**Hand-over after visit: three-door nitrogen dry cabinet**

The customer mounts moisture- and static-sensitive chips. Trays, reels and boxed wafers now wait in bags, and too many need baking again. They want one tall three-door cabinet beside each line, with the contents in view. We expect 500 a year.

**Use**
- Hold any setting from 5 to 10 % RH in a room at 15 to 35 °C and up to 60 % RH.
- After a door has been opened, return below 10 % RH within an hour.
- House nitrogen is shut off at night and at weekends. The contents must stay dry without it, and nobody will change consumables.
- At least 1.3 m² of storage surface, adjustable without tools, for boxes up to 180 mm tall. Each level carries 40 kg.
- Doors lock by key and open at least 180°.

**Site**
- Floor slot 750 mm wide and 850 mm deep, doors shut. It must pass a 2,050 mm doorway.
- 130 kg at most when empty. Two people move it around the floor without a truck.
- Nitrogen comes at up to 1 bar in 1/4 in tube, 25 l/min at most.
- Mains 100 to 240 V through a standard IEC C13 cord, 150 W at most.
- Metalwork bonded to earth within 0.1 ohm, with a 4 mm wrist-strap socket.
- Their safety officer wants it to stand unanchored on a 10° slope with all doors open, as IEC 61010-1 asks.

**Money and making**
- Works cost under €1,400.
- Our sheet-metal cabinet shop builds it. There is no money for moulds or large press tools. A small tool is acceptable where a piece runs to thousands a year.

The designer's answer:

**What the humidity figures ask for**

A body 600 mm wide gives a chamber of 556 × 640 × 1,660 mm, or 0.59 m³. At 25 °C and 60 % RH, a full change of air brings in about 8 g of water (0.59 × 23 × 0.6).

Nitrogen at 25 l/min changes that volume in 24 minutes. Going from 60 to 10 % RH takes ln 6 = 1.8 changes, or 42 minutes, which is inside the hour. Desiccant alone, with air moving by convection, would need one to two hours by my estimate. Nitrogen alone fails at night. The cabinet therefore needs both, and the desiccant must renew itself.

**One chamber behind three doors**

Three separate chambers would limit each opening to a third of the air, but they need three sets of dryers, sensors and valves. The cost target rules that out, so all three doors open on one chamber.

The floor slot would take a 700 mm body. With the castors moved out to match, the brake pedals turned sideways would then reach 756 mm across. At 600 mm they reach 656 mm.

The dryers hang on the outside of the back wall. Inside they would take chamber depth, and their hot, wet air would need ducting out. Outside they add 44 mm and come off from behind.

**A shell that seals and stays light**

Stainless sheet costs roughly three times as much per kilo as DC01, and nothing here is wet or corrosive. The shell is DC01, laser cut, folded, welded and powder coated. Skin parts are 1.2 mm. They hold about 6 m² of sheet, so 2 mm would add 38 kg (6 × 0.8 × 7.85) and break the mass limit.

The side walls' front edges and the cross lands make one flat sealing plane 25 mm behind the door faces. The 17 mm door and an 8 mm squeezed gasket fill that depth. Sealant closes the welded seams.

Two 3 mm S235 channels under the floor carry the castors. Empty cabinet and full shelves come to 360 kg. Shared evenly, each castor takes 90 kg against a rating of 150. On an uneven floor two opposite castors could take 180 kg each, so the feet are set to touch before the shelves are filled.

**Shelves for 50 kg**

I design for 50 kg a shelf to leave margin on 40. One 550 × 570 mm shelf gives 0.31 m². Four give 1.25 m², which is too little, so there are five.

Each is 1 mm DC01 with 20 mm edges, return lips and two hat ribs. If the front and rear edges alone carried the load, the moment would be 490 × 548 / 8 = 33,600 N·mm. On their 6,000 mm⁴ that gives about 67 MPa, under half of DC01's yield. The notched side edges then carry 122 N at 65 mm beyond the clips: about 103 MPa on 77 mm³, still below the 140 MPa where DC01 may start to yield.

Shelves sit on clips hooked into slotted uprights at 27.3 mm steps. Notches 3 mm deep drop over the clips, so a shelf must be lifted before it slides. At 10,000 clips a year, small blanking and forming tools pay.

Paint parts the shelves from the shell, and clips that only hook into their slots are no sure bond. A 300 mm earth lead therefore joins each shelf to the duct behind it. It pushes onto a bent tab at either end, so shelves still move without tools, and it reaches a tab from every slot. The plug at the duct end is a piggyback type, so shelves set close together can share a tab. Trays stand on the paint too, so it must be a static-dissipative powder, still to be chosen and measured before release.

**Doors that swing past 180°**

Screwed leaf hinges would reach 180°, but they need backed threads at each place and stand outside the body. Instead each door turns on two sprung 6 mm pins. The axis lies 7.2 mm behind the face and 8.2 mm in from the cabinet's side, and the door swings 226° before it meets the corner. Pulling the pins back frees the door.

Panes are 5 mm toughened glass, since acrylic scratches and holds static charge. Folded rails set the height of the screwed beads, so the glazing tape always squeezes from 3 to 2.1 mm.

The gasket is an extruded EPDM profile with magnet strips, which hold an unlatched door shut. A bought locking swing handle turns a 4 mm S355 cam. Its 13 mm ramp at 15° draws in 3.4 mm, and the gasket needs 1.5.

**Dryers that take turns**

Each dryer holds 270 g of molecular sieve on a 60 W heating plate. Two flaps send either cabinet air or room air over it. Baking both dryers at once would draw 140 W at 24 V, about 155 W at the inlet with supply losses. They therefore take turns, and one is always drying.

A gearmotor for each flap would mean four motors with drivers and end switches. Instead, one nickel-titanium spring per dryer, warmed by a 10 W tube heater, pulls both flaps through 80°. A plain stainless spring returns them. Hot, the memory spring pulls 40 N against about 24; cold, it resists with 8 N against about 15. Both act on the same 8.4 mm lever at either end of travel.

Sieve tray and flaps are bare 304 because they sit beside a 200 °C heater.

**Nitrogen and power**

Gas passes a flow meter with needle valve, then a normally closed solenoid valve, so a power cut shuts it off. It enters a folded duct up the middle of the back and leaves by twelve 3 mm holes, four behind each door. A check valve near the floor lets damp air out at 0.5 mbar.

Supply, inlet, fuse and wrist-strap socket share one earthed cover on the back. The controller sits above the doors.

**Making and assembly**

At 500 a year, folded sheet needs no tools of its own. Hinge holes lie close to bends, so they are drilled after folding. Bosses, bushes and gas nipples are turned. Flat seals are cut with steel-rule dies. The door gasket needs an extrusion die, a small tool for 6,000 lengths a year. Glass, handles, castors, feet, valves and the supply are bought.

1. Weld uprights, ledges, duct, channels and bushes to their panels.
2. Weld the shell in a jig, coat it and seal the seams.
3. Fit castors, feet, controller with its cables, sensor, earth tabs, clips and shelves, and plug in the shelf leads.
4. Build the doors and hang them with their pins pressed in.
5. Bolt on the dryers, then the gas parts and power box, and connect the harness.
6. Test earth, leakage and drying.

**Check against the brief**

- 5 to 10 % RH, and dry without nitrogen: to be tested. I estimate 25 g of water removed per bake, about three full air changes at 25 °C and under two at 35 °C.
- Below 10 % RH within an hour: 42 minutes calculated with nitrogen on, to be tested; **missed** without it, at one to two hours estimated. Each dryer needs a small fan to drive cabinet air over its sieve; the flow has to be worked out and the hour tested.
- No consumables: met; the sieve is renewed by heat.
- Storage surface: met, 1.54 m² after the holes.
- 180 mm boxes: met, 204 mm under the clips at the closest spacing and 226 mm elsewhere, with 195 mm to pass under the land above the middle door.
- 40 kg a level: met by calculation once the feet are set; shelves designed for 50.
- Tool-free shelves and key locks: met.
- Door swing: met, 226°.
- Contents in view: met, a 418 × 345 mm window in each door.
- Floor slot: met, 656 mm with pedals turned out, 740 mm once the feet are moved out (2 × 340 + 60), and about 758 mm deep with pedals forward.
- Doorway: met, 1,830 mm.
- Mass: estimated at 110 kg; to be weighed.
- Moving by two people: castors fitted; to be tried.
- Nitrogen: 1/4 in coupling and a 25 l/min meter fitted; flow to be tested.
- Mains: met, 85 to 265 V through a C14 inlet, 110 W at most, which leaves 40 W for the fans.
- Earth: **missed** on the doors, which have no earth lead. Greased hinge pins are no sure bond, so each door needs a flexible lead to the shell, with room for it outside the gasket still to be found. The dryers' painted walls, held by nuts without toothed washers, need earth leads to the back as well. Strap socket and shelf leads are fitted; 0.1 ohm to be tested on all metalwork, above all on the doors.
- 10° slope: **missed**, about 6.5°. Three doors of about 6 kg, swung round, move the centre of mass 96 mm sideways (18 × 584 / 110). A castor swung inwards touches 198 mm out, which leaves about 100 mm under a centre some 900 mm up. The slope asks for feet 255 mm out (96 + 900 × tan 10°), or 262 mm with 40 kg on the top shelf (70 + 1,090 × tan 10°), but there the castors are in the way. The feet must move from 72 to 340 mm out, clear of castors and pedals, on arms that carry the cabinet; the arms' strength has to be worked out. Until then such a site must anchor the cabinet by its foot stems.
- Cost: not costed. Coated steel, one chamber and spring-driven flaps serve it, but the parts list must be priced against €1,400 before release.

Two habits matter in use. Load the low shelves first and open one door at a time. Until the feet are moved out, lower them only until they touch: they stand 144 mm apart, so the castors must keep carrying the cabinet sideways. On these feet alone it would fall over with all doors open, as 96 mm is more than 72.

The model below still lacks the wider feet, the door and dryer earth leads and the dryer fans. I won't release it for building until all three are in.

design.py (build123d, millimetres) builds the pieces and their assembly, and ends with product, the parts list, where each made piece names the folder of its shop programs. Its other words: bodies: what moves as one, the first standing still; joins: how the copies of a body hold; joints: a tree, each at 0 in the pose drawn; flexible: thin and springy; stops: copies that meet at the end of a range; springs: their two ends; cables: drawn only; order: each copy with the way it comes from, and how far; show: about six seconds of the product at work; tube: a soft hose that may be pinched shut; carries: the load of its use; yearly: how many are made in a year; spec: the ratings, loads, sizes and flows of such a product. Part 1 of 2:

FILE: design.py
"""Three-door dry cabinet: welded steel shell, two desiccant dryers and a nitrogen purge."""
from math import cos, radians, sin, tan

from build123d import *


BOTH = (-1, 1)
ON_BASE = (Align.CENTER, Align.CENTER, Align.MIN)

# Shell; the door faces lie at y = 0
WIDTH, DEPTH, HEIGHT = 600, 690, 1830
INNER_W, INNER_D, INNER_H = 556, 640, 1660
SKIN, THIN, PLATE = 1.2, 1, 1.5
FOAM, FOAM_SET = 3, 2  # flat gaskets, free and squeezed
LONG_BEND = 2  # inside radius of the full-height bends, in thicknesses
BASE_Z, PLINTH_H, RAIL_H, HEADER_H, CAP_H, TRIM, LIP = 110, 65, 40, 60, 20, 25, 12
JAMB = (WIDTH - INNER_W) / 2
WALL_H = HEIGHT - CAP_H - BASE_Z
MID_Y, MID_Z = (TRIM + DEPTH) / 2, BASE_Z + WALL_H / 2
FRONT_Y, REAR_Y = TRIM + LIP, TRIM + INNER_D
FLOOR_Y, FLOOR_Z = (FRONT_Y + REAR_Y) / 2, HEIGHT - SKIN - INNER_H
BAY_H = (HEIGHT - BASE_Z - PLINTH_H - HEADER_H - 2 * RAIL_H) / 3
BAY_Z = [BASE_Z + PLINTH_H + i * (BAY_H + RAIL_H) for i in range(3)]
LINTEL_H = HEADER_H - CAP_H + JAMB
LINTEL_Z = HEIGHT - CAP_H - LINTEL_H / 2
LEDGE_Z, LEDGE_H, LEDGE_PITCH = 1775, 22, 120  # ledges run round the walls here and at the floor; uprights and duct stand between them
UPRIGHT_L, UPRIGHT_Z = LEDGE_Z - FLOOR_Z, (LEDGE_Z + FLOOR_Z) / 2
DUCT_W, BOND_Z = 140, 1745
DUCT_D = DEPTH - REAR_Y - SKIN
SENSOR_Z, SENSOR_PITCH = 1798, 92

# Base
CHANNEL_W, CHANNEL_T, CHANNEL_PITCH = 78, 3, 546
CASTOR_X, CASTOR_BOLTS, CASTOR_PLATE, WHEEL_D, TRAIL = 230, (72, 40), 3, 75, 32
PEDAL_Y, PEDAL_Z, PEDAL_TILT = -38, 88, 30
FOOT_X, FOOT_D, FOOT_H, FOOT_TURNS, LOCK_TURNS = 72, 60, 135, 18, 36.5
FOOT_HOLES = [(s * FOOT_X, t * CHANNEL_PITCH / 2) for t in BOTH for s in BOTH]
BOLT_HOLES = [(s * CASTOR_X + u * CASTOR_BOLTS[0] / 2, (t * CHANNEL_PITCH + v * CASTOR_BOLTS[1]) / 2) for t in BOTH for s in BOTH for u in BOTH for v in BOTH]

# Shelves
SHELF_W, SHELF_D, SHELF_H, SHELF_CLEAR, SHELF_Z = 550, 570, 20, 226, 444
SHELF_LIP, SHELF_HOLE, SHELF_PITCH, RIB_H = 10, 20, 138, 14
SHELF_NOTCH = 3
TAB_T, TAB_DROP, TAB_X, TAB_RISE = 0.8, 9, 50, 50  # earth tabs: below each shelf's top, and on the duct above it
SLOT_W, SLOT_H, SLOT_PITCH = 14, 5, (SHELF_CLEAR + SHELF_H) / 9
SLOTS, SHELF_SLOTS = range(-8, 49), (0, 11, 20, 30, 39)
UPRIGHT_W, UPRIGHT_PITCH = 28, 440
CLIP_W, CLIP_L, TONGUE_W = 20, 23, 13

# Doors
DOOR_W, DOOR_H, DOOR_T, DOOR_GAP, DOOR_SWING = 598, 500, 17, 1.6, 226
FRAME_W, FRAME_LEG = 19, 12
WINDOW_W, WINDOW_H, WINDOW_R, WINDOW_X = 418, 345, 30, 17
GLASS, GLASS_LAP, TAPE, BED = 5, 8, 3, 2.1  # tape free and squeezed
BEAD_Z, BEAD_SCREW = SKIN + GLASS + 2 * BED, 14.5
LONG_SCREWS, SHORT_SCREWS = (-195, 0, 195), (-150, 150)
RAIL_WEB, BLOCK_PITCH = 21, 210
GASKET_W, GASKET_H, GASKET_INSET = 14, 9.5, 4
GASKET_LOOP = [size - 2 * GASKET_INSET - GASKET_W for size in (DOOR_W, DOOR_H)]
GASKET_WALL, GASKET_FOOT, GASKET_WEB, MAGNET_W, MAGNET_T, MAGNET_PLAY = 0.5, 1.6, 1, 8, 2, 0.4
POCKET = (MAGNET_W + MAGNET_PLAY, MAGNET_T + MAGNET_PLAY)
MAGNET_Z = GASKET_H - GASKET_WALL - POCKET[1]
BELLOWS_H = MAGNET_Z - GASKET_WEB - GASKET_FOOT
HINGE_Y, BOSS_D, BOSS_L, BOSS_BORE, PULL_HOLE = 7.2, 12, 40, 6.1, 4.2
PIN_D, PIN_L, PIN_OUT, PIN_SPRING_D, PIN_SPRING_L, PIN_WIRE = 6, 28, 12, 5.8, 20, 0.6
BOSS_DEPTH = PIN_L - PIN_OUT + PIN_SPRING_L
HINGE_X = DOOR_W / 2 - HINGE_Y
BUSH_D, BUSH_L, BUSH_BORE, SPIGOT_D, SPIGOT_HOLE = 11.6, 10, 6.2, 7.9, 8
HANDLE_X, HANDLE_BODY, SPINDLE, CLAMP_SCREWS = -252, (26, 100, 18), 37, (-12, 36)
LEVER_W, LEVER_PIVOT, LEVER_LIFT, LOCK_Y, LOCK_D, BUTTON_Y = 18, (0, -36, -3), 35, 23, 13, 41
HANDLE_PLATE, HANDLE_CUT = (34, 110), (HANDLE_BODY[0] + 0.4, HANDLE_BODY[1] + 0.4)
CLAMP_Z, CAM_Z, CAM_T, CAM_SQUARE, CAM_TURN = HANDLE_BODY[2] + PLATE, FRONT_Y + FOAM_SET, 4, 8, 45
LABEL, LABEL_AT = (58, 155, 0.1), (261, -95)

# Controller
FASCIA_W, FASCIA_H, FASCIA_X, LENS_T, FILM = 200, 44, 148, 1, 0.25
LENS_W, LENS_H, LENS_X, KEY_X, KEY_D, LAMP_X = 76, 28, -48, (15, 40, 65), 14, 82
BOARD_W, BOARD_H, BOARD_T, STANDOFF, PLATE_STUDS = 172, 34, 1.6, 12, [(s * 94, 8) for s in BOTH]
BOARD_POSTS = [(-2, 11), (-2, -11), (52.5, 11), (80, -11)]
HARNESS_AT, SENSOR_LEAD_AT = (33, 12), (70, 12)  # terminal blocks
LEAD_Z, LEAD_PITCH, GROMMET_D, GLAND_HOLE, CABLE_D, ACCESS_D = 1788, 40, 10, 12.2, 6, 14
HARNESS_D, HARNESS_HOLE, HARNESS_EXIT, HARNESS_GLAND_X = 7.5, 12, (-258, 1745), -90
CONTROLLER_Z = HEIGHT - HEADER_H / 2

# Dryers: their faces lie on the outside of the back wall, their housings stand out behind it
DRYER_Z, OPENING, OPENING_PITCH = (875, 1620), (116, 240), 284  # an opening on each side of the duct
PORT_Y, PORT_SLOT, PORT_PITCH, INNER_SLOTS, OUTER_SLOTS = 85, (4, 36), 7.5, 13, 50
DRYER_W, DRYER_H, CHAMBER, FLANGE, CHEEK_X = 450, 240, 40, 20, 196
DRYER_STUDS = [(x, y) for x in (-170, 0, 170) for y in (-131, 131)] + [(-236, 0), (236, 0)]
TRAY_L, TRAY_W, TRAY_LIP, TRAY_STUDS = 352, 100, 17, [(s * 186, 0) for s in BOTH]
SIEVE_L, SIEVE_W, SIEVE_T, HEATER_T, LAGGING = 347, 97, 11, 4, 14
TRAY_H = LAGGING + HEATER_T + SIEVE_T + THIN  # the rest of the chamber is the air's way over the sieve
GLAND_Y, HEATER_Z = -25, THIN + LAGGING + HEATER_T / 2
CHEEK_L, CHEEK_TAPE, CHEEK_GAP = DRYER_H - 4, 5, 3.4
SHAFT_D, SHAFT_L, BEARING_D, BEARING_FLANGE, FLAP_SCREWS = 6, 410, 8, 12, [(x, 0) for x in (-150, 0, 150)]
FLAP_L, FLAP_W, SEAL_W, SEAL_T, BAFFLE_T = 2 * CHEEK_X - 2.6, 50, 62.5, 0.5, 6
CRANK_X, CRANK_W, CRANK, HOOK_HOLE, SWING = 206, 7, 11, 2.5, 40
SPRING_D, BIAS_WIRE, MEMORY_WIRE, MEMORY_COIL, SLEEVE_L = 8, 1, 1.5, 129, 136
SPRING_X, SHAFT_END, SLEEVE_SCREWS = CRANK_X + PLATE / 2, CRANK_X + PLATE, [(s * 50, HEATER_Z) for s in BOTH]
SHAFT_Z = THIN + CHAMBER / 2 - (SHAFT_D / 2 + THIN + SEAL_T / 2) * cos(radians(SWING))
THROW, RISE = CRANK * sin(radians(SWING)), CRANK * cos(radians(SWING))
MEMORY_L, BIAS_L = 2 * (PORT_Y + THROW) - 0.8, 2 * (PORT_Y - THROW) - 3.6

# Power and gas, on the back
POWER_X, POWER_Z, POWER_BOX, EARTH_AT, INLET_Y, STRAP_Y = -120, 480, (240, 220, 46), (-95, 60), 15, -35
POWER_STUDS = [(x, y) for x in (-131, 131) for y in (-80, 80)]
SUPPLY_AT, SUPPLY_PITCH, STRIP_AT, STRIP_PITCH = (58, 0), 78, (-55, -55), 80
POWER_SCREWS = [p for s in BOTH for p in ((SUPPLY_AT[0], s * SUPPLY_PITCH / 2), (STRIP_AT[0] + s * STRIP_PITCH / 2, STRIP_AT[1]))]
COVER_EARTH_AT = (-55, 12)
POWER_LEADS = (-58, -30, -2)  # upper dryer, valve, lower dryer
RISER_X, RISER_CLIPS, ROOF_CLIP_X = -260, (700, 1050, 1380), (-245, 0)
GAS_Z, VENT_AT, TUBE_D, TUBE_R = 1380, (-245, 230), 6.35, 50
METER, METER_L, METER_X, METER_Z, METER_PITCH, METER_STUD = 26, 100, -225, 1200, 50, 18
G14, G14_PITCH, GAS_BORE, COLLAR_D, COLLAR_H, NIPPLE_H = 13.16, 1.337, 6, 20, 3, 15
RELIEF_D, RELIEF_W, GAS_SEAL, VALVE_PORT, TUBE_STOP = 11, 3, 2, 25, 10
GAS_AXIS = COLLAR_H + GAS_SEAL + VALVE_PORT
# Studs in the back: x, z, and the thickness under the nut
BACK_STUDS = [(x, z - y, FOAM_SET + 2 * THIN) for z in DRYER_Z for x, y in DRYER_STUDS]
BACK_STUDS += [(METER_X + METER / 2 + METER_STUD, METER_Z + s * METER_PITCH / 2, PLATE) for s in BOTH]
BACK_STUDS += [(POWER_X + x, POWER_Z - y, THIN) for x, y in POWER_STUDS + [EARTH_AT]]


# ---------------------------------------------------------------- basic features
def turned(*steps, bore=0):
    """Round piece from (diameter, from z, to z)."""
    with BuildPart() as part:
        for d, low, high in steps:
            with Locations((0, 0, low)):
                Cylinder(d / 2, high - low, align=ON_BASE)
        if bore:
            Hole(bore / 2)
    return part.part


def slab(w, h, t, r=0, holes=(), d=0):
    with BuildPart() as part:
        with BuildSketch():
            RectangleRounded(w, h, r) if r else Rectangle(w, h)
        extrude(amount=t)
        if holes:
            with Locations(holes):
                Hole(d / 2)
    return part.part


def folded(t, *points, bend=1):
    """Section of sheet that lies to the left of a line; bend is the inside radius in thicknesses."""
    line = [Vector(point) for point in points]
    lefts = [Vector(0, 0, 1).cross(b - a).normalized() for a, b in zip(line, line[1:])]
    other = [p + (m + n) * t / (1 + m.dot(n)) for p, m, n in zip(line, lefts[:1] + lefts, lefts + lefts[-1:])]
    with BuildSketch() as section:
        Polygon(line + other[::-1], align=None)
        for p, q, m, n in zip(line[1:], other[1:], lefts, lefts[1:]):
            for corner, radius in zip((q, p) if m.cross(n).Z > 0 else (p, q), (bend * t, bend * t + t)):
                fillet(section.vertices().sort_by_distance(corner)[0], radius)
    return section.sketch


def bar(section, length, plane=Plane.YZ):
    with BuildPart() as part:
        with BuildSketch(plane):
            add(section)
        extrude(amount=length / 2, both=True)
    return part.part


def channel(w, depth, t, lip=0, bend=1):
    """U section; its lips turn in, or out if negative."""
    half = [(w / 2, 0), (w / 2, depth - t * (lip < 0))]
    half += [(w / 2 - lip, half[1][1])] if lip else []
    return folded(t, *[(-x, y) for x, y in reversed(half)], *half, bend=bend)


def angle(w, h, t):
    return folded(t, (0, h), (0, 0), (w, 0))


def pan(w, h, depth, t, side_lip=0, end_lip=0, bend=1):
    """Tray on z = 0 with four walls and relieved corners."""
    relief = (2 * bend + 3) * t
    lip_length = w - 2 * (depth + 10)  # end lips stop short of the corners to let the punch in

    def walls(span, length, lip):
        with BuildPart() as pair:
            add(bar(channel(span, depth, t, lip, bend), length - 2 * t - 0.4))
            with GridLocations(length, 0, 2, 1):
                Box(relief, span, relief, mode=Mode.SUBTRACT)
        return pair.part

    with BuildPart() as part:
        add(walls(h, w, min(end_lip, 0)))
        if end_lip > 0:
            with Locations((0, 0, depth)):
                Box(lip_length + 3 * t, h, relief, mode=Mode.SUBTRACT)
            add(bar(channel(h, depth, t, end_lip, bend), lip_length))
        add(walls(w, h, side_lip), rotation=(0, 0, 90))
    return part.part


# ---------------------------------------------------------------- shell
def make_side():
    return pan(DEPTH - TRIM, WALL_H, JAMB, SKIN, LIP, LIP, LONG_BEND)


def make_top():
    return pan(WIDTH, DEPTH - TRIM, CAP_H, SKIN, 10)


def make_floor():
    return pan(INNER_W, REAR_Y - FRONT_Y, FLOOR_Z - BASE_Z, SKIN)


def make_back():
    with BuildPart() as part:
        add(pan(INNER_W, WALL_H, DEPTH - REAR_Y, SKIN, LIP, bend=LONG_BEND))
        with BuildSketch(Plane(origin=(0, -MID_Z, 0))):
            with Locations([(0, z) for z in DRYER_Z]), GridLocations(OPENING_PITCH, 0, 2, 1):
                RectangleRounded(*OPENING, 3)
            with Locations([stud[:2] for stud in BACK_STUDS]):
                Circle(2)
            with Locations((0, GAS_Z), VENT_AT):
                Circle(GROMMET_D / 2)
            with Locations(HARNESS_EXIT):
                Circle(HARNESS_HOLE / 2)
        extrude(amount=SKIN, mode=Mode.SUBTRACT)
    return part.part


def make_side_ledge():
    with BuildPart() as part:
        add(bar(angle(LEDGE_H, JAMB - SKIN, SKIN), DEPTH - TRIM - 2 * LIP - 0.4))
        with Locations((0, LEDGE_H - 8)), GridLocations(LEDGE_PITCH, 0, 5, 1):
            Hole(1.75)
    return part.part


def make_back_ledge():
    with BuildPart() as part:
        add(bar(angle(LEDGE_H + 10, DUCT_D, SKIN), INNER_W - 2 * LIP - 0.4))
        with Locations((0, SENSOR_Z - LEDGE_Z)), GridLocations(SENSOR_PITCH, 0, 2, 1):
            Hole(1.35)
    return part.part


def make_land():
    return pan(INNER_W, RAIL_H + 2 * JAMB, LIP, SKIN)


def make_lintel():
    with BuildPart() as part:
        add(pan(INNER_W, LINTEL_H, LIP, SKIN))
        for s, d in zip(BOTH, (HARNESS_HOLE, GROMMET_D)):
            with Locations((s * LEAD_PITCH / 2, LINTEL_Z - LEAD_Z)):
                Hole(d / 2)
        with Locations((FASCIA_X, LINTEL_Z - CONTROLLER_Z)), Locations(PLATE_STUDS):
            Hole(ACCESS_D / 2)  # a socket reaches the controller's nuts
    return part.part


def trim(h, *walls):
    """Face bar, with a seat for a hinge bush in its upper (-1) or lower (1) wall."""
    with BuildPart() as part:
        add(pan(WIDTH, h, TRIM, SKIN))
        with Locations([(HINGE_X, s * h / 2, HINGE_Y) for s in walls]):
            Cylinder(SPIGOT_HOLE / 2, 2 * SKIN, rotation=(90, 0, 0), mode=Mode.SUBTRACT)
    return part.part


def make_plinth():
    return trim(PLINTH_H, -1)


def make_rail():
    return trim(RAIL_H, -1, 1)


def make_header():
    with BuildPart() as part:
        add(trim(HEADER_H, 1))
        with BuildSketch(), Locations((FASCIA_X, 0)):
            RectangleRounded(BOARD_W + 3, BOARD_H + 3, 1)
            with Locations(PLATE_STUDS):
                Circle(1.8)
        extrude(amount=SKIN, mode=Mode.SUBTRACT)
    return part.part


def make_base_channel():
    length, height = INNER_W - 2 * SKIN, FLOOR_Z - SKIN - BASE_Z
    with BuildPart() as part:
        add(bar(channel(CHANNEL_W, height, CHANNEL_T), length))
        with Locations((0, 0, height)), GridLocations(length, 0, 2, 1):
            Box(6, CHANNEL_W, 6, mode=Mode.SUBTRACT)  # clears the floor's bends
        with GridLocations(2 * CASTOR_X, 0, 2, 1), GridLocations(*CASTOR_BOLTS, 2, 2):
            Hole(4.35)
        with GridLocations(2 * FOOT_X, 0, 2, 1):
            Hole(7)
    return part.part


def make_upright():
    with BuildPart() as part:
        add(bar(channel(UPRIGHT_W, JAMB - SKIN, SKIN, -LIP, LONG_BEND), UPRIGHT_L, Plane.XZ))
        with BuildSketch(), Locations([(0, SHELF_Z + i * SLOT_PITCH - PLATE - UPRIGHT_Z) for i in SLOTS]):
            Rectangle(SLOT_W, SLOT_H, align=(Align.CENTER, Align.MIN))
        extrude(amount=SKIN, mode=Mode.SUBTRACT)
    return part.part


def make_duct():
    """Stiffens the back and spreads the nitrogen; the back and its ledges close it."""
    with BuildPart() as part:
        add(bar(channel(DUCT_W, DUCT_D, THIN, -LIP, LONG_BEND), UPRIGHT_L, Plane.XZ))
        with BuildSketch(Plane.YZ), Locations((0, DUCT_D / 2)), GridLocations(270, 0, 6, 1):
            Circle(1.5)  # gas outlets, four to a bay
        extrude(amount=DUCT_W, both=True, mode=Mode.SUBTRACT)
        with Locations((0, UPRIGHT_Z - BOND_Z), *[(TAB_X, UPRIGHT_Z - SHELF_Z - i * SLOT_PITCH - TAB_RISE) for i in SHELF_SLOTS]):
            Hole(1.35)
    return part.part


# ---------------------------------------------------------------- shelves
def make_shelf():
    with BuildPart() as part:
        add(pan(SHELF_W, SHELF_D, SHELF_H, THIN, SHELF_LIP, SHELF_LIP))
        with GridLocations(SHELF_PITCH, SHELF_PITCH, 4, 4):
            Hole(SHELF_HOLE / 2)
        with Locations((0, 0, SHELF_H)), GridLocations(SHELF_W, UPRIGHT_PITCH, 2, 2):
            Box(2 * SHELF_LIP + 2, CLIP_W + 4, 2 * SHELF_NOTCH, mode=Mode.SUBTRACT)  # drops over the clips, so it cannot slide
        with Locations((0, -SHELF_D / 2, TAB_DROP)):
            Cylinder(1.35, 4 * THIN, rotation=(90, 0, 0), mode=Mode.SUBTRACT)  # earth tab's screw
    return part.part


def make_stiffener():
    return bar(folded(THIN, (-32, 0), (-19, 0), (-19, RIB_H), (19, RIB_H), (19, 0), (32, 0)), SHELF_W - 2 * SHELF_LIP - 2)


def make_shelf_clip():
    """The tongue hooks behind the upright's face (x = 0), the cheeks bear on it, the shelf lies on z = 0."""
    with BuildPart() as part:
        add(bar(channel(CLIP_W, CLIP_L + 3, PLATE), 2 * CLIP_L), rotation=(180, 0, 0))
        with BuildSketch(Plane.XZ):
            with BuildLine():
                Polyline((CLIP_L, -4), (CLIP_L, 0), (2, 0), (2, -4), (0, -6), (0, -CLIP_L - 2), (2, -CLIP_L - 2))
                RadiusArc((CLIP_L, -4), (2, -CLIP_L - 2), CLIP_L - 2)
            make_face()
        extrude(amount=CLIP_W, both=True, mode=Mode.INTERSECT)
        heel, toe = -SKIN - PLATE, Vector(CLIP_L + 3, -PLATE)
        add(bar(folded(PLATE, (heel, 8), (heel, -PLATE), toe, toe + Vector(9, 0).rotate(Axis.Z, 70)), TONGUE_W, Plane.XZ))
    return part.part


# ---------------------------------------------------------------- door: y runs down, z into the cabinet
def make_door():
    with BuildPart() as part:
        add(pan(DOOR_W, DOOR_H, DOOR_T, SKIN))
        with BuildSketch():
            with Locations((WINDOW_X, 0)):
                RectangleRounded(WINDOW_W, WINDOW_H, WINDOW_R)
            with Locations((HANDLE_X, 0)):
                RectangleRounded(*HANDLE_CUT, 2)
        extrude(amount=SKIN, mode=Mode.SUBTRACT)
        with Locations((HINGE_X, 0, HINGE_Y)):
            Cylinder(3.25, DOOR_H, rotation=(90, 0, 0), mode=Mode.SUBTRACT)
    return part.part


def door_frame(length):
    """Seat for the gasket, spot welded inside the door's rim; its leg is cut back to clear the hinge bosses."""
    with BuildPart() as part:
        add(bar(angle(FRAME_W, FRAME_LEG, SKIN), length))  # the punch cannot fold so wide a lip on the door itself
        with Locations((0, 0, FRAME_LEG)), GridLocations(length, 0, 2, 1):
            Box(2 * BOSS_L + 10, FRAME_W, FRAME_LEG, mode=Mode.SUBTRACT)
    return part.part


def make_long_door_frame():
    return door_frame(DOOR_W - 2 * (SKIN + FRAME_W) - 0.4)


def make_short_door_frame():
    return door_frame(DOOR_H - 2 * SKIN - 0.4)


def make_hinge_boss():
    with BuildPart() as part:
        Cylinder(BOSS_D / 2, BOSS_L, align=ON_BASE)
        chamfer(part.edges().sort_by(Axis.Z)[0], 1)
        Cylinder(BOSS_BORE / 2, BOSS_DEPTH, align=ON_BASE, mode=Mode.SUBTRACT)
        Hole(PULL_HOLE / 2)
    return part.part


def make_hinge_spring():
    return turned((PIN_SPRING_D, 0, PIN_SPRING_L), bore=PIN_SPRING_D - 2 * PIN_WIRE)


def make_hinge_bush():
    """Its spigot finds the hole in the face bar; it is welded into the bar's corner."""
    with BuildPart() as part:
        add(turned((BUSH_D, SKIN, BUSH_L)))
        chamfer(part.edges().sort_by(Axis.Z)[0], 0.7)
        Cylinder(SPIGOT_D / 2, SKIN, align=ON_BASE)
        Hole(BUSH_BORE / 2)
    return part.part


def glazing_bar(section, length, screws, hole):
    """y is measured outward from the window's edge."""
    with BuildPart() as part:
        add(bar(section, length))
        with Locations([(x, BEAD_SCREW) for x in screws]):
            Hole(hole / 2)
    return part.part


def make_glazing_rail(length, screws):
    return glazing_bar(folded(THIN, (10, BEAD_Z - THIN), (RAIL_WEB, BEAD_Z - THIN), (RAIL_WEB, SKIN), (33, SKIN)), length, screws, 2.7)


def make_bead(length, screws):
    return glazing_bar(folded(THIN, (0.5, BEAD_Z), (22.5, BEAD_Z), (22.5, BEAD_Z - 5)), length, screws, 4)


def make_long_glazing_rail():
    return make_glazing_rail(WINDOW_W + 44, LONG_SCREWS)


def make_short_glazing_rail():
    return make_glazing_rail(WINDOW_H + 18, SHORT_SCREWS)


def make_long_bead():
    return make_bead(WINDOW_W + 47, LONG_SCREWS)


def make_short_bead():
    return make_bead(WINDOW_H, SHORT_SCREWS)


def make_glazing_tape():
    with BuildPart() as part:
        with BuildSketch():
            RectangleRounded(WINDOW_W + 2 * GLASS_LAP, WINDOW_H + 2 * GLASS_LAP, 2)
            RectangleRounded(WINDOW_W + 2, WINDOW_H + 2, WINDOW_R, mode=Mode.SUBTRACT)
        extrude(amount=TAPE)
    return part.part


def gasket_section():
    """Foot, thin bellows and the magnet's pocket."""
    standing = (Align.CENTER, Align.MIN)
    with BuildSketch() as section:
        Trapezoid(GASKET_W, GASKET_FOOT, 40, align=standing)
        with Locations((0, GASKET_FOOT + BELLOWS_H)):
            RectangleRounded(POCKET[0] + 2 * GASKET_WALL, GASKET_WEB + POCKET[1] + GASKET_WALL, GASKET_WALL, align=standing)
        with Locations((0, MAGNET_Z)):
            Rectangle(*POCKET, align=standing, mode=Mode.SUBTRACT)
        with Locations((0, GASKET_FOOT + BELLOWS_H / 2)):
            SlotOverall(GASKET_W, BELLOWS_H + 2 * GASKET_WALL)
            SlotOverall(GASKET_W - 2 * GASKET_WALL, BELLOWS_H, mode=Mode.SUBTRACT)
    return section.sketch


def gasket(length):
    """Mitred length of magnetic door gasket; its outer edge is at +y."""
    with BuildPart() as part:
        add(bar(gasket_section(), length + 2 * GASKET_W))
        for s in BOTH:
            split(bisect_by=Plane((s * length / 2, 0, 0), z_dir=(-s, 1, 0)))
    return part.part


def make_long_gasket():
    return gasket(GASKET_LOOP[0])


def make_short_gasket():
    return gasket(GASKET_LOOP[1])


def make_cam():
    """Its tip is turned and bent into a ramp, whose face meets the jamb at half turn and draws the door shut."""
    knee = Vector(23, 0)
    with BuildPart() as part:
        with BuildSketch() as arm:
            Polygon((19, -5), (0, 14), (-14, 0), (11, -25), (19, -25), align=None)
            fillet(arm.vertices().sort_by(Axis.X)[:2], 8)
            Rectangle(CAM_SQUARE + 0.2, CAM_SQUARE + 0.2, rotation=-CAM_TURN, mode=Mode.SUBTRACT)
        extrude(amount=CAM_T)
        with Locations((0, -15)):
            add(bar(folded(CAM_T, (19, 0), knee, knee + Vector(13, 0).rotate(Axis.Z, 15)), 20, Plane.XZ))
    return part.part


def make_handle_gasket():
    with BuildPart() as part:
        add(slab(*HANDLE_PLATE, FOAM, 3))
        add(slab(*HANDLE_CUT, FOAM, 2), mode=Mode.SUBTRACT)
    return part.part


def make_handle_clamp():
    """Seats on the handle's back; its legs bear on the door and set the gasket's squeeze."""
    with BuildPart() as part:
        add(bar(channel(HANDLE_BODY[0] + 6, CLAMP_Z - FOAM_SET - SKIN, PLATE), 64, Plane.XZ))
        with GridLocations(0, CLAMP_SCREWS[1] - CLAMP_SCREWS[0], 1, 2):
            Hole(2.25)
    return part.part


def make_label():
    return slab(*LABEL, 2)


# ---------------------------------------------------------------- controller
def controller_sheet(t, window=True):
    with BuildPart() as part:
        with BuildSketch():
            RectangleRounded(FASCIA_W, FASCIA_H, 2)
            if window:
                with Locations((LENS_X, 0)):
                    RectangleRounded(LENS_W, LENS_H, 1, mode=Mode.SUBTRACT)
            with Locations([(x, 0) for x in KEY_X]):
                Circle(KEY_D / 2 + 0.5, mode=Mode.SUBTRACT)
            with Locations((LAMP_X, 0)):
                Circle(2.75, mode=Mode.SUBTRACT)
        extrude(amount=t)
    return part.part


def make_fascia():
    return controller_sheet(FILM)


def make_controller_plate():
    with BuildPart() as part:
        add(controller_sheet(PLATE))
        with Locations(BOARD_POSTS):
            Hole(2.1)
        with Locations(PLATE_STUDS):
            Hole(1.5)
    return part.part


def make_lens():
    """Lies on the whole plate, under the fascia."""
    return controller_sheet(LENS_T, window=False)


def make_board():
    with BuildPart() as part:
        add(slab(BOARD_W, BOARD_H, BOARD_T, 0, BOARD_POSTS, 3.2))
        with Locations([(x, 0) for x in KEY_X]), GridLocations(0, 9, 1, 2):
            Hole(0.85)  # pegs of the key switches
    return part.part


# ---------------------------------------------------------------- dryer: y runs up, z out of the cabinet's back
def dryer_wall(blank, grilles, slots):
    with BuildPart() as part:
        add(blank)
        with BuildSketch(), GridLocations(OPENING_PITCH, 2 * PORT_Y, grilles, 2), GridLocations(PORT_PITCH, 0, slots, 1):
            Rectangle(*PORT_SLOT)
        extrude(amount=THIN, mode=Mode.SUBTRACT)
        with Locations(DRYER_STUDS):
            Hole(2.5)
    return part.part


def make_dryer_face():
    return dryer_wall(slab(DRYER_W + 2 * FLANGE, DRYER_H + 2 * FLANGE, THIN, 3, TRAY_STUDS, 4), 2, INNER_SLOTS)


def make_dryer_housing():
    with BuildPart() as part:
        add(dryer_wall(pan(DRYER_W, DRYER_H, CHAMBER + THIN, THIN, -FLANGE, -FLANGE), 1, OUTER_SLOTS))
        with Locations((DRYER_W / 2, -GLAND_Y, CHAMBER + 2 * THIN - HEATER_Z)):
            Cylinder(GLAND_HOLE / 2, 2 * THIN, rotation=(0, 90, 0), mode=Mode.SUBTRACT)
    return part.part


def make_dryer_gasket():
    with BuildPart() as part:
        add(slab(DRYER_W + 2 * FLANGE, DRYER_H + 2 * FLANGE, FOAM, 3, DRYER_STUDS, 8.5))
        add(slab(OPENING_PITCH + OPENING[0], OPENING[1], FOAM, 3), mode=Mode.SUBTRACT)
    return part.part


def make_sieve_tray():
    """Presses the thin bed of sieve on the heating plate, and that on its lagging."""
    with BuildPart() as part:
        add(pan(TRAY_L, TRAY_W, TRAY_H, THIN, -TRAY_LIP))
        with BuildSketch(), GridLocations(34, 31, 10, 3):
            RectangleRounded(29, 26, 3)
        extrude(amount=THIN, mode=Mode.SUBTRACT)
        with Locations(TRAY_STUDS):
            Hole(2.5)
        with Locations((TRAY_L / 2, -GLAND_Y, THIN + TRAY_H - HEATER_Z)):
            Cylinder(GROMMET_D / 2, 2 * THIN, rotation=(0, 90, 0), mode=Mode.SUBTRACT)
    return part.part


def make_cheek():
    top = THIN + CHAMBER - CHEEK_GAP
    with BuildPart() as part:
        add(bar(folded(THIN, (LIP, top), (0, top), (0, THIN), (LIP, THIN)), CHEEK_L, Plane.XZ))
        with BuildSketch(Plane.YZ), Locations((0, SHAFT_Z)), GridLocations(2 * PORT_Y, 0, 2, 1):
            Circle(BEARING_D / 2 + 0.05)
        extrude(amount=THIN, mode=Mode.SUBTRACT)
    return part.part


def make_drive_cheek():
    with BuildPart() as part:
        add(make_cheek())
        with BuildSketch(Plane.YZ):
            with Locations((GLAND_Y, HEATER_Z)):
                Circle(GROMMET_D / 2)
            with Locations(SLEEVE_SCREWS):
                Circle(2.1)
        extrude(amount=THIN, mode=Mode.SUBTRACT)
    return part.part


def make_flap_shaft():
    with BuildPart() as part:
        with BuildSketch(Plane.YZ.offset(SHAFT_END)):
            Circle(SHAFT_D / 2)
        extrude(amount=-SHAFT_L)
        with Locations(FLAP_SCREWS):
            Hole(1.5)  # M3
    return part.part


def make_flap_crank():
    """Welded on the shaft's end; a spring hooks into each arm."""
    with BuildPart() as part:
        with BuildSketch():
            SlotCenterToCenter(2 * CRANK, CRANK_W, rotation=90)
            Circle(SHAFT_D)
        extrude(amount=PLATE)
        Hole(SHAFT_D / 2 + 0.05)
        with GridLocations(0, 2 * CRANK, 1, 2):
            Hole(HOOK_HOLE / 2)
    return part.part


def make_flap():
    return slab(FLAP_L, FLAP_W, THIN, 1, FLAP_SCREWS, 3.4)


def make_flap_seal():
    """Its thin lips bend against the walls."""
    return slab(FLAP_L, SEAL_W, SEAL_T, 0.5, FLAP_SCREWS, 8)


def baffle(wall, flank):
    """Wedge on the cheek between shaft and wall; the flap's end lies on one flank when cold and on the other when hot."""
    apex = flank / cos(radians(SWING))
    half = (apex - wall) / tan(radians(SWING))
    with BuildPart() as part:
        with BuildSketch():
            Polygon((-half, wall), (half, wall), (0, apex), align=None)
            Rectangle(BEARING_FLANGE, BEARING_FLANGE, mode=Mode.SUBTRACT)
            with PolarLocations((SHAFT_D + THIN) / 2, 2, 90 - SWING, 4 * SWING):
                Rectangle(THIN, FLAP_W + 1, mode=Mode.SUBTRACT)
        extrude(amount=BAFFLE_T)
    return part.part


def make_inner_baffle():
    return baffle(THIN - SHAFT_Z, SHAFT_D / 2 + THIN)


def make_outer_baffle():
    return baffle(THIN + CHAMBER - SHAFT_Z, SHAFT_D / 2 + THIN + SEAL_T / 2)


def make_bias_spring():
    return turned((SPRING_D, 0, BIAS_L), bore=SPRING_D - 2 * BIAS_WIRE)


# ---------------------------------------------------------------- power and gas
def make_power_cover():
    w, h, depth = POWER_BOX
    with BuildPart() as part:
        with Locations(Pos(0, 0, depth) * Rot(X=180)):
            add(pan(w, h, depth, THIN, -FLANGE, -FLANGE))
        with BuildSketch():
            with Locations(POWER_STUDS):
                Circle(2.5)
            with Locations(POWER_SCREWS):
                Circle(1.7)
            with Locations(COVER_EARTH_AT):
                Circle(2)
            with Locations(SUPPLY_AT), GridLocations(8, 184, 12, 2):
                Rectangle(2.5, 18)
        extrude(amount=depth, mode=Mode.SUBTRACT)
        with Locations([(x, -h / 2, depth / 2) for x in POWER_LEADS]):
            Cylinder(GLAND_HOLE / 2, 2 * THIN, rotation=(90, 0, 0), mode=Mode.SUBTRACT)
        with Locations((HARNESS_GLAND_X, -h / 2, depth / 2)):
            Cylinder(8.1, 2 * THIN, rotation=(90, 0, 0), mode=Mode.SUBTRACT)
        with BuildSketch(Plane.YZ.offset(-w / 2)):
            with Locations((STRAP_Y, depth / 2)):
                Circle(4.1)
            with Locations((INLET_Y, depth / 2)):
                Rectangle(47.4, 27.6)  # IEC 60320 C14 inlet module
        extrude(amount=THIN, mode=Mode.SUBTRACT)
    return part.part


def make_gas_nipple():
    """Weld nipple, ISO 228 G1/4."""
    with BuildPart() as part:
        add(turned((COLLAR_D, 0, COLLAR_H), (RELIEF_D, 0, NIPPLE_H), (G14, COLLAR_H + RELIEF_W, NIPPLE_H)))
        chamfer(part.edges().sort_by(Axis.Z)[-1], 1)
        Hole(GAS_BORE / 2)
    return part.part


def make_meter_bracket():
    with BuildPart() as part:
        add(bar(angle(METER_STUD + 12, GAS_AXIS + METER / 2, PLATE), METER_PITCH + 20, Plane.XZ))
        with GridLocations(0, METER_PITCH, 1, 2), Locations((METER_STUD, 0), Pos(Z=GAS_AXIS) * Rot(Y=90)):
            Hole(2.25)
    return part.part


# ---------------------------------------------------------------- bought units
def make_pane():
    return slab(WINDOW_W + 2 * GLASS_LAP, WINDOW_H + 2 * GLASS_LAP, GLASS, 2)


def make_magnet_strip(loop):
    return slab(loop - MAGNET_W, MAGNET_W, MAGNET_T)


def make_hinge_pin():
    with BuildPart() as part:
        Cylinder(PIN_D / 2, PIN_L, align=ON_BASE)
        chamfer(part.edges().sort_by(Axis.Z)[0], 0.8)
        with Locations((0, 0, PIN_L)):
            Hole(2, 10)  # M4
    return part.part


def make_handle_housing():
    w, h, depth = HANDLE_BODY
    with BuildPart() as part:
        add(Pos(Z=-3) * slab(*HANDLE_PLATE, 3, 3))
        fillet(part.edges().group_by(Axis.Z)[0], 1.5)
        add(slab(w, h, depth, 2))
        with Locations((0, -SPINDLE)):
            add(turned((20, depth, CAM_Z - 0.2)))
            Hole(6.1)
        with BuildSketch(Plane.XY.offset(-3)) as pocket:
            Rectangle(LEVER_W + 3, 95)
            fillet(pocket.vertices().group_by(Axis.Y)[0], 10)
        extrude(amount=11, mode=Mode.SUBTRACT)
        with Locations([(0, y, depth) for y in CLAMP_SCREWS]):
            Hole(2, 11)
    return part.part


def make_handle_spindle():
    with BuildPart() as part:
        add(turned((LEVER_W, -5, 8), (12, 8, CAM_Z)))
        fillet(part.edges().sort_by(Axis.Z)[0], 1.5)
        add(Pos(0, 8.8, -5) * slab(20, 20, 4.2), mode=Mode.SUBTRACT)
        add(Pos(Z=CAM_Z) * slab(CAM_SQUARE, CAM_SQUARE, CAM_T - 0.2))
        with Locations((0, 0, CAM_Z)):
            Hole(3, 10)
    return part.part


def make_handle_lever():
    with BuildPart() as part:
        add(Pos(0, -2, -5) * slab(LEVER_W, 72, 4))
        fillet(part.edges(), 1.8)
        with Locations((0, LOCK_Y)):
            Hole(LOCK_D / 2)
    return part.part


def make_handle_lock():
    with BuildPart() as part:
        add(turned((LOCK_D, 0, 12)))
        add([turned((10, 0, 0.5), bore=9), slab(1.6, 7, 4)], mode=Mode.SUBTRACT)
    return part.part


def make_handle_button():
    with BuildPart() as part:
        add(slab(LEVER_W, 11, 9.5, 1.5))
        fillet(part.edges().group_by(Axis.Z)[0], 1)
        add(Pos(Z=4.5) * slab(LEVER_W + 3, 13, 5))
    return part.part


def make_castor_plate():
    with BuildPart() as part:
        add(Pos(Z=-CASTOR_PLATE) * slab(92, 60, CASTOR_PLATE, 6, GridLocations(*CASTOR_BOLTS, 2, 2).locations, 6.6))
        add(turned((52, -11, -CASTOR_PLATE)))
    return part.part


def make_castor_fork():
    top, axle = BASE_Z - 11, (-TRAIL, WHEEL_D / 2)
    with BuildPart() as part:
        with BuildSketch(Plane.XY.offset(top)) as plan, Locations((0, -12)):
            Rectangle(46, 76)
            fillet(plan.vertices().group_by(Axis.Y)[-1], 22)
        extrude(amount=-80)
        fillet(part.edges().group_by(Axis.Z)[-1], 4)
        with BuildSketch(Plane.XY.offset(top - 3)):
            offset(plan.sketch_local, -3)
        extrude(amount=-80, mode=Mode.SUBTRACT)
        with BuildSketch(Plane.YZ) as side:
            Polygon((27, top + 6), (-46, top + 6), (-46, 78), (-38, 74), (-45, 26), (-22, 26), (27, 82), align=None)
            fillet(side.vertices(), 5)
        extrude(amount=30, both=True, mode=Mode.INTERSECT)
        with Locations(Pos(0, *axle) * Rot(Y=90)):
            add(turned((10, -32, 32)))
            add([Pos(Z=z) * make_nut(10, 15, 6) for z in (-29, 23)])
        with Locations((0, PEDAL_Y, PEDAL_Z), (0, PEDAL_Y + 16, PEDAL_Z + 2)):
            Cylinder(3, 49, rotation=(0, 90, 0))  # brake rivets
    return part.part


def make_castor_wheel():
    with BuildPart() as part:
        add(turned((58, -15, 15), (24, -19.7, 19.7), bore=10.1))
        add([turned((48, z, z + 3), bore=38) for z in (-15, 12)], mode=Mode.SUBTRACT)
    return part.part


def make_castor_tyre():
    with BuildPart() as part:
        Cylinder(WHEEL_D / 2, 30)
        fillet(part.edges().filter_by(GeomType.CIRCLE), 6)
        Hole(29)
    return part.part


def make_castor_brake():
    shoe = (PEDAL_Z - WHEEL_D / 2) * cos(radians(PEDAL_TILT)) - (PEDAL_Y + TRAIL) * sin(radians(PEDAL_TILT)) - WHEEL_D / 2
    with BuildPart() as part:
        with BuildSketch() as tread:
            Polygon((16, 0), (-16, 0), (-16, -34), (-25, -42), (-25, -58), (25, -58), (25, -42), (16, -34), align=None)
            fillet(tread.vertices().group_by(Axis.Y)[0], 6)
        extrude(amount=2.5, both=True)
        Cylinder(5.5, 39.5, rotation=(0, 90, 0))
        add(Pos(0, -21, -shoe) * slab(24, 16, shoe))
        Cylinder(3.05, 40, rotation=(0, 90, 0), mode=Mode.SUBTRACT)
    return part.part


def make_foot():
    with BuildPart() as part:
        with BuildSketch(Plane.XZ):
            Polygon((0, 8), (FOOT_D / 2, 8), (FOOT_D / 2, 16), (11, 32), (6, 32), (6, FOOT_H), (0, FOOT_H), align=None)
        revolve()
        add(Pos(Z=32) * make_nut(12, 18, 8))
    return part.part


def make_memory_spring():
    r = (SPRING_D - MEMORY_WIRE) / 2
    with BuildPart() as part:
        with BuildLine(Plane.XZ):
            tail = Line((r, 0), (r, MEMORY_L / 2 - r))
            JernArc(tail @ 1, tail % 1, r, 180)
        with BuildSketch(), Locations((r, 0)):
            Circle(MEMORY_WIRE / 2 - 0.02)
        sweep()
        mirror(about=Plane.XY)
        add(turned((SPRING_D, -MEMORY_COIL / 2, MEMORY_COIL / 2), bore=SPRING_D - 2 * MEMORY_WIRE))
    return part.part


def make_spring_heater():
    """Its tube lies round all coils of the memory spring, with room for the cranks' rise."""
    with BuildPart() as part:
        with BuildSketch(Plane.YZ.offset(CHEEK_X + 6 - SPRING_X)), Locations(SLEEVE_SCREWS):
            with Locations((0, 3)):
                Rectangle(10, 12)
            Circle(1.7, mode=Mode.SUBTRACT)
        extrude(amount=3)
        with Locations(Pos(Z=SHAFT_Z + (RISE + CRANK) / 2) * Rot(X=90)):
            Cylinder(6.5, SLEEVE_L)
            Hole(5.75)
    return part.part


def make_gland(d, flats, length, cable):
    with BuildPart() as part:
        add([make_nut(d, flats, 3.5), turned((d, -8, 5.5), (1.12 * flats, 5.5, length))])
        fillet(part.edges().sort_by(Axis.Z)[-1], 3)
        Hole(cable / 2)
    return part.part


def make_grommet(hole, cable=0):
    return turned((hole + 1.4, -3.6, -SKIN / 2), (hole, -1, 1), (hole + 4, SKIN / 2, 2.6), bore=cable)


def make_sensor():
    with BuildPart() as part:
        add(slab(104, 16, 2, 3, [(s * SENSOR_PITCH / 2, 0) for s in BOTH], 4))
        add(slab(80, 16, 16, 3))
        with Locations((-12, 0, 16)), GridLocations(5, 0, 9, 1):
            Box(2, 10, 6, mode=Mode.SUBTRACT)
    return part.part


def make_cable_clip():
    with BuildPart() as part:
        add([slab(28, 20, 2, 2), slab(27, 8, HARNESS_D + 4)])
        add(Pos(Z=2) * slab(3 * HARNESS_D + 1, 8, HARNESS_D + 0.5), mode=Mode.SUBTRACT)
    return part.part


def make_earth_tab():
    """Its blade is bent out to leave room for the lead's plug."""
    knee = Vector(6, 0)
    with BuildPart() as part:
        add(bar(folded(TAB_T, (-5, 0), knee, knee + Vector(9, 0).rotate(Axis.Z, 45)), 6.3))
        add(slab(9, 10, TAB_T, 2))
        Hole(2.1)
    return part.part


def make_power_supply():
    with BuildPart() as part:
        add(slab(97, 159, 30, 1))
        with GridLocations(0, SUPPLY_PITCH, 1, 2):
            Hole(1.5, 4)
    return part.part


def make_terminal_strip():
    with BuildPart() as part:
        add([slab(90, 20, 6, 1, [(s * STRIP_PITCH / 2, 0) for s in BOTH], 3.4), slab(68, 20, 26, 1)])
    return part.part


def make_mains_inlet():
    with BuildPart() as part:
        add(slab(52, 32, 2.5, 2))
        add(Pos(Z=-26) * slab(47, 27.2, 26))
        add(Pos(Z=-THIN - 3) * slab(10, 28.6, 3))  # catches
        add(Pos(10, 0, -14) * slab(20, 24, 17, 3), mode=Mode.SUBTRACT)
        add(Pos(X=-15) * slab(11, 19, 6, 1))  # rocker
    return part.part


def make_valve_body():
    with BuildPart() as part:
        add(Pos(X=-3) * slab(34, 28, 38, 2))
        add(turned((G14, 0, 13), (GAS_BORE, 0, VALVE_PORT + 4)), mode=Mode.SUBTRACT)
        with Locations(Pos(Z=VALVE_PORT) * Rot(Y=-90)):
            add(turned((14, 20, 26)))
            add(turned((5, 0, TUBE_STOP), (TUBE_D, TUBE_STOP, 26)), mode=Mode.SUBTRACT)
    return part.part

def make_gas_tube():
    """From the valve to the top of the meter; it is cut to suit the way the valve points when tight on its seal."""
    with BuildPart() as part:
        with BuildLine():
            FilletPolyline((-TUBE_STOP, 0), (METER_X, 0), (METER_X, GAS_Z - METER_Z - METER_L / 2), radius=TUBE_R)
        with BuildSketch(Plane.YZ.offset(-TUBE_STOP)):
            Circle(TUBE_D / 2)
            Circle(TUBE_D / 2 - 1, mode=Mode.SUBTRACT)
        sweep()
    return part.part


def make_flow_meter():
    end = METER_L / 2
    with BuildPart() as part:
        Box(METER, METER_L, METER)
        chamfer(part.edges().filter_by(Axis.Y), 1)
        add(Pos(Y=35) * Rot(Y=-90) * turned((16, 0, 25)))  # needle valve
        with Locations((-METER / 2, -12)), GridLocations(0, 6, 1, 10):
            Box(0.6, 0.6, 10, mode=Mode.SUBTRACT)
        with Locations(Rot(X=-90)):
            Cylinder(7, METER_L + 36)
            add(turned((TUBE_D, -end - 18, -end), (5, -end, end), (6.6, end, end + 18)), mode=Mode.SUBTRACT)  # push-in couplings for 1/4 in tube
        with GridLocations(0, METER_PITCH, 1, 2), Locations(Pos(X=METER / 2) * Rot(Y=90)):
            Hole(2, 8)  # M4 brass inserts
    return part.part


def make_vent_valve():
    with BuildPart() as part:
        add(make_nut(GAS_BORE, 19, 30))
        Hole(G14 / 2, NIPPLE_H - COLLAR_H + 1)
    return part.part


def make_nut(d, flats, h):
    with BuildPart() as part:
        with BuildSketch():
            RegularPolygon(flats / 2, 6, major_radius=False)
        extrude(amount=h)
        Hole(d / 2)
    return part.part


def make_bolt(d, length, flats, h):
    with BuildPart() as part:
        add([make_nut(d, flats, h), turned((d, -length, h))])
    return part.part


def make_pan_screw(d, length, head, h):
    with BuildPart() as part:
        add(turned((d, -length, 0), (head, 0, h)))
        fillet(part.edges().sort_by(Axis.Z)[-1], h / 2)
        with Locations((0, 0, h)), PolarLocations(0, 2, angular_range=180):
            Box(d, d / 4, h, mode=Mode.SUBTRACT)
    return part.part


# ---------------------------------------------------------------- places
def rearward(x, y, z):
    return Pos(x, y, z) * Rot(X=-90)


def edges_of(centre, half, angles):
    return [door * Pos(*centre) * Rot(Z=a) * Pos(Y=half) for door in DOORS for a in angles]


FLIP, TO_RIGHT = Rot(X=180), Plane.YZ.location
TO_LEFT = Rot(Z=180) * TO_RIGHT
TOP = Pos(0, MID_Y, HEIGHT) * FLIP
CHANNELS = [Pos(0, FLOOR_Y + s * CHANNEL_PITCH / 2) for s in BOTH]
CASTORS = [c * Pos(X=s * CASTOR_X) for c in CHANNELS for s in BOTH]
CASTOR_HOLES = [Pos(x, FLOOR_Y + y, BASE_Z) for x, y in BOLT_HOLES]
WHEELS = [c * Pos(0, -TRAIL, WHEEL_D / 2) * TO_RIGHT for c in CASTORS]
PEDALS = [c * Pos(0, PEDAL_Y, PEDAL_Z) * Rot(X=PEDAL_TILT) for c in CASTORS[:2]]
FEET = [Pos(x, FLOOR_Y + y) for x, y in FOOT_HOLES]
UPRIGHTS = [Pos(Y=MID_Y) * Rot(Z=a) * Pos(-INNER_W / 2, s * UPRIGHT_PITCH / 2) for a in (0, 180) for s in BOTH]
CLIPS = [u * Pos(Z=SHELF_Z + i * SLOT_PITCH) for i in SHELF_SLOTS for u in UPRIGHTS]
SHELVES = [Pos(0, MID_Y, SHELF_Z + i * SLOT_PITCH + SHELF_H - SHELF_NOTCH) * FLIP for i in SHELF_SLOTS]
SHELF_TABS = [p * Pos(0, -SHELF_D / 2, TAB_DROP) * Rot(X=90) for p in SHELVES]  # on bare patches, blades down
DUCT_TABS = [rearward(TAB_X, REAR_Y, SHELF_Z + i * SLOT_PITCH + TAB_RISE) * Rot(Y=180) for i in SHELF_SLOTS]
LEDGES = [Rot(Z=a) * Pos(Y=UPRIGHT_L / 2) for a in (0, 180)]
SIDE_LEDGES = [Pos(Y=MID_Y) * Rot(Z=a) * rearward(0, INNER_W / 2, UPRIGHT_Z) * ledge for a in (90, -90) for ledge in LEDGES]
DUCT = rearward(0, REAR_Y, UPRIGHT_Z)

DOORS = [rearward(0, 0, z + DOOR_GAP + DOOR_H / 2) for z in BAY_Z]
BOSSES = [door * Pos(HINGE_X, s * (SKIN - DOOR_H / 2), HINGE_Y) * Rot(X=-90 * s) for door in DOORS for s in BOTH]
BUSHES = [Pos(HINGE_X, HINGE_Y, z) * end for z in BAY_Z for end in (FLIP, Pos(Z=BAY_H))]
LONG_BARS, SHORT_BARS = edges_of((WINDOW_X, 0), WINDOW_H / 2, (0, 180)), edges_of((WINDOW_X, 0), WINDOW_W / 2, (90, 270))
BEAD_HOLES = [bars[i] * Pos(x, BEAD_SCREW) for i in range(6) for bars, xs in ((LONG_BARS, LONG_SCREWS), (SHORT_BARS, SHORT_SCREWS)) for x in xs]
BLOCKS = [p for low, side in zip(LONG_BARS[::2], SHORT_BARS[1::2]) for p in (*[low * Pos(X=s * BLOCK_PITCH / 2) for s in BOTH], side)]
LONG_SEALS, SHORT_SEALS = edges_of((0, 0, DOOR_T), GASKET_LOOP[1] / 2, (0, 180)), edges_of((0, 0, DOOR_T), GASKET_LOOP[0] / 2, (90, 270))
MAGNET = Pos(Z=MAGNET_Z)
HANDLES = [door * Pos(HANDLE_X, 0, -FOAM_SET) for door in DOORS]
SPINDLES = [handle * Pos(Y=-SPINDLE) for handle in HANDLES]

CONTROLLER = rearward(FASCIA_X, -PLATE, CONTROLLER_Z)
PLATE_HOLES = [CONTROLLER * Pos(*p) for p in PLATE_STUDS]
BOARD = CONTROLLER * Pos(Z=STANDOFF)
SENSOR = rearward(0, REAR_Y, SENSOR_Z) * FLIP
DRYERS = [rearward(0, DEPTH + FOAM_SET, z) * Rot(Z=180) for z in DRYER_Z]
CHEEKS = [d * Rot(Z=a) * Pos(X=CHEEK_X) for d in DRYERS for a in (0, 180)]
FLAPS = [d * Pos(0, s * PORT_Y, SHAFT_Z) * Rot(X=-s * SWING) for d in DRYERS for s in BOTH]
JOURNALS = [cheek * Pos(0, s * PORT_Y, SHAFT_Z) * TO_LEFT for cheek in CHEEKS for s in BOTH]
BEDS = [d * Pos(-1, 0, THIN) for d in DRYERS]  # between the tray's end and its grommet
TRAY_HOLES = [d * Pos(*p) for d in DRYERS for p in TRAY_STUDS]
SLEEVE_POSTS = [d * Pos(CHEEK_X, *p) * TO_RIGHT for d in DRYERS for p in SLEEVE_SCREWS]
POWER, GAS, VENT = rearward(POWER_X, DEPTH, POWER_Z), rearward(0, DEPTH, GAS_Z), rearward(VENT_AT[0], DEPTH, VENT_AT[1])
LID, PANEL = POWER * Pos(Z=POWER_BOX[2]), POWER * Pos(-POWER_BOX[0] / 2, 0, POWER_BOX[2] / 2)
INLET, STRAP = (PANEL * Pos(Y=y) * TO_LEFT for y in (INLET_Y, STRAP_Y))
ON_SEAL, GAUGE = Pos(Z=COLLAR_H + GAS_SEAL), rearward(METER_X, DEPTH + GAS_AXIS, METER_Z)
ROOF_CLIPS, BACK_CLIPS = [TOP * Pos(x, 0, SKIN + RIB_H + THIN) for x in ROOF_CLIP_X], [rearward(RISER_X, DEPTH, z) for z in RISER_CLIPS]
GROMMETS = [rearward(LEAD_PITCH / 2, TRIM + SKIN / 2, LEAD_Z),
            *[d * Pos(x, GLAND_Y, HEATER_Z) * TO_LEFT for d in DRYERS for x in (CHEEK_X + THIN / 2, (TRAY_L - THIN) / 2)]]
HARNESS_GROMMETS = [rearward(-LEAD_PITCH / 2, TRIM + SKIN / 2, LEAD_Z), rearward(HARNESS_EXIT[0], DEPTH - SKIN / 2, HARNESS_EXIT[1])]
HARNESS_GLAND, *GLANDS = [POWER * Pos(x, -POWER_BOX[1] / 2, POWER_BOX[2] / 2) * Rot(X=90) for x in (HARNESS_GLAND_X, *POWER_LEADS)]
GLANDS += [d * Pos(DRYER_W / 2, GLAND_Y, HEATER_Z) * TO_RIGHT for d in DRYERS]
EARTHS = [POWER * Pos(*EARTH_AT), LID * Pos(*COVER_EARTH_AT, -THIN) * FLIP]  # on bare patches
SUPPLY_HOLES, STRIP_HOLES = ([LID * Pos(*p) for p in POWER_SCREWS[i::2]] for i in (0, 1))


def each(piece, places, shift=Pos()):
    return [place * shift * piece for place in places]


if __name__ == "__main__":
    assembly = Compound(children=[
        Pos(0, FLOOR_Y, FLOOR_Z) * FLIP * make_floor(),  # Floor-1
        *each(make_side(), [Pos(-WIDTH / 2, MID_Y, MID_Z) * TO_RIGHT, Pos(WIDTH / 2, MID_Y, MID_Z) * TO_LEFT]),  # Side
        rearward(0, DEPTH, MID_Z) * FLIP * make_back(),  # Back-1
        TOP * make_top(),  # Top-1
        *each(make_land(), [rearward(0, TRIM, z - RAIL_H / 2) for z in BAY_Z]),  # Land
        rearward(0, TRIM, LINTEL_Z) * make_lintel(),  # Lintel-1
        rearward(0, 0, BASE_Z + PLINTH_H / 2) * make_plinth(),  # Plinth-1
        *each(make_rail(), [rearward(0, 0, z - RAIL_H / 2) for z in BAY_Z[1:]]),  # Rail
        rearward(0, 0, HEIGHT - HEADER_H / 2) * make_header(),  # Header-1
        *each(make_side_ledge(), SIDE_LEDGES),  # Side ledge
        *each(make_back_ledge(), [DUCT * ledge for ledge in LEDGES]),  # Back ledge
        *each(make_upright(), UPRIGHTS, Pos(Z=UPRIGHT_Z) * TO_LEFT),  # Upright
        DUCT * make_duct(),  # Duct-1
        *each(make_base_channel(), CHANNELS, Pos(Z=BASE_Z)),  # Base channel
        *each(make_nut(12, 19, 10), FEET, Pos(Z=BASE_Z + CHANNEL_T)),  # Foot nut
        *each(turned((8.7, -0.9, 0), (11, 0, 4), bore=6), CASTOR_HOLES, Pos(Z=CHANNEL_T)),  # Castor nut
        *each(make_bolt(6, 12, 10, 4), CASTOR_HOLES, Pos(Z=-CASTOR_PLATE) * FLIP),  # Castor bolt
        *each(make_castor_plate(), CASTORS, Pos(Z=BASE_Z)),  # Castor plate
        *each(make_castor_fork(), CASTORS),  # Castor fork
        *each(make_castor_wheel(), WHEELS),  # Castor wheel
        *each(make_castor_tyre(), WHEELS),  # Castor tyre
        *each(make_castor_brake(), PEDALS),  # Castor brake
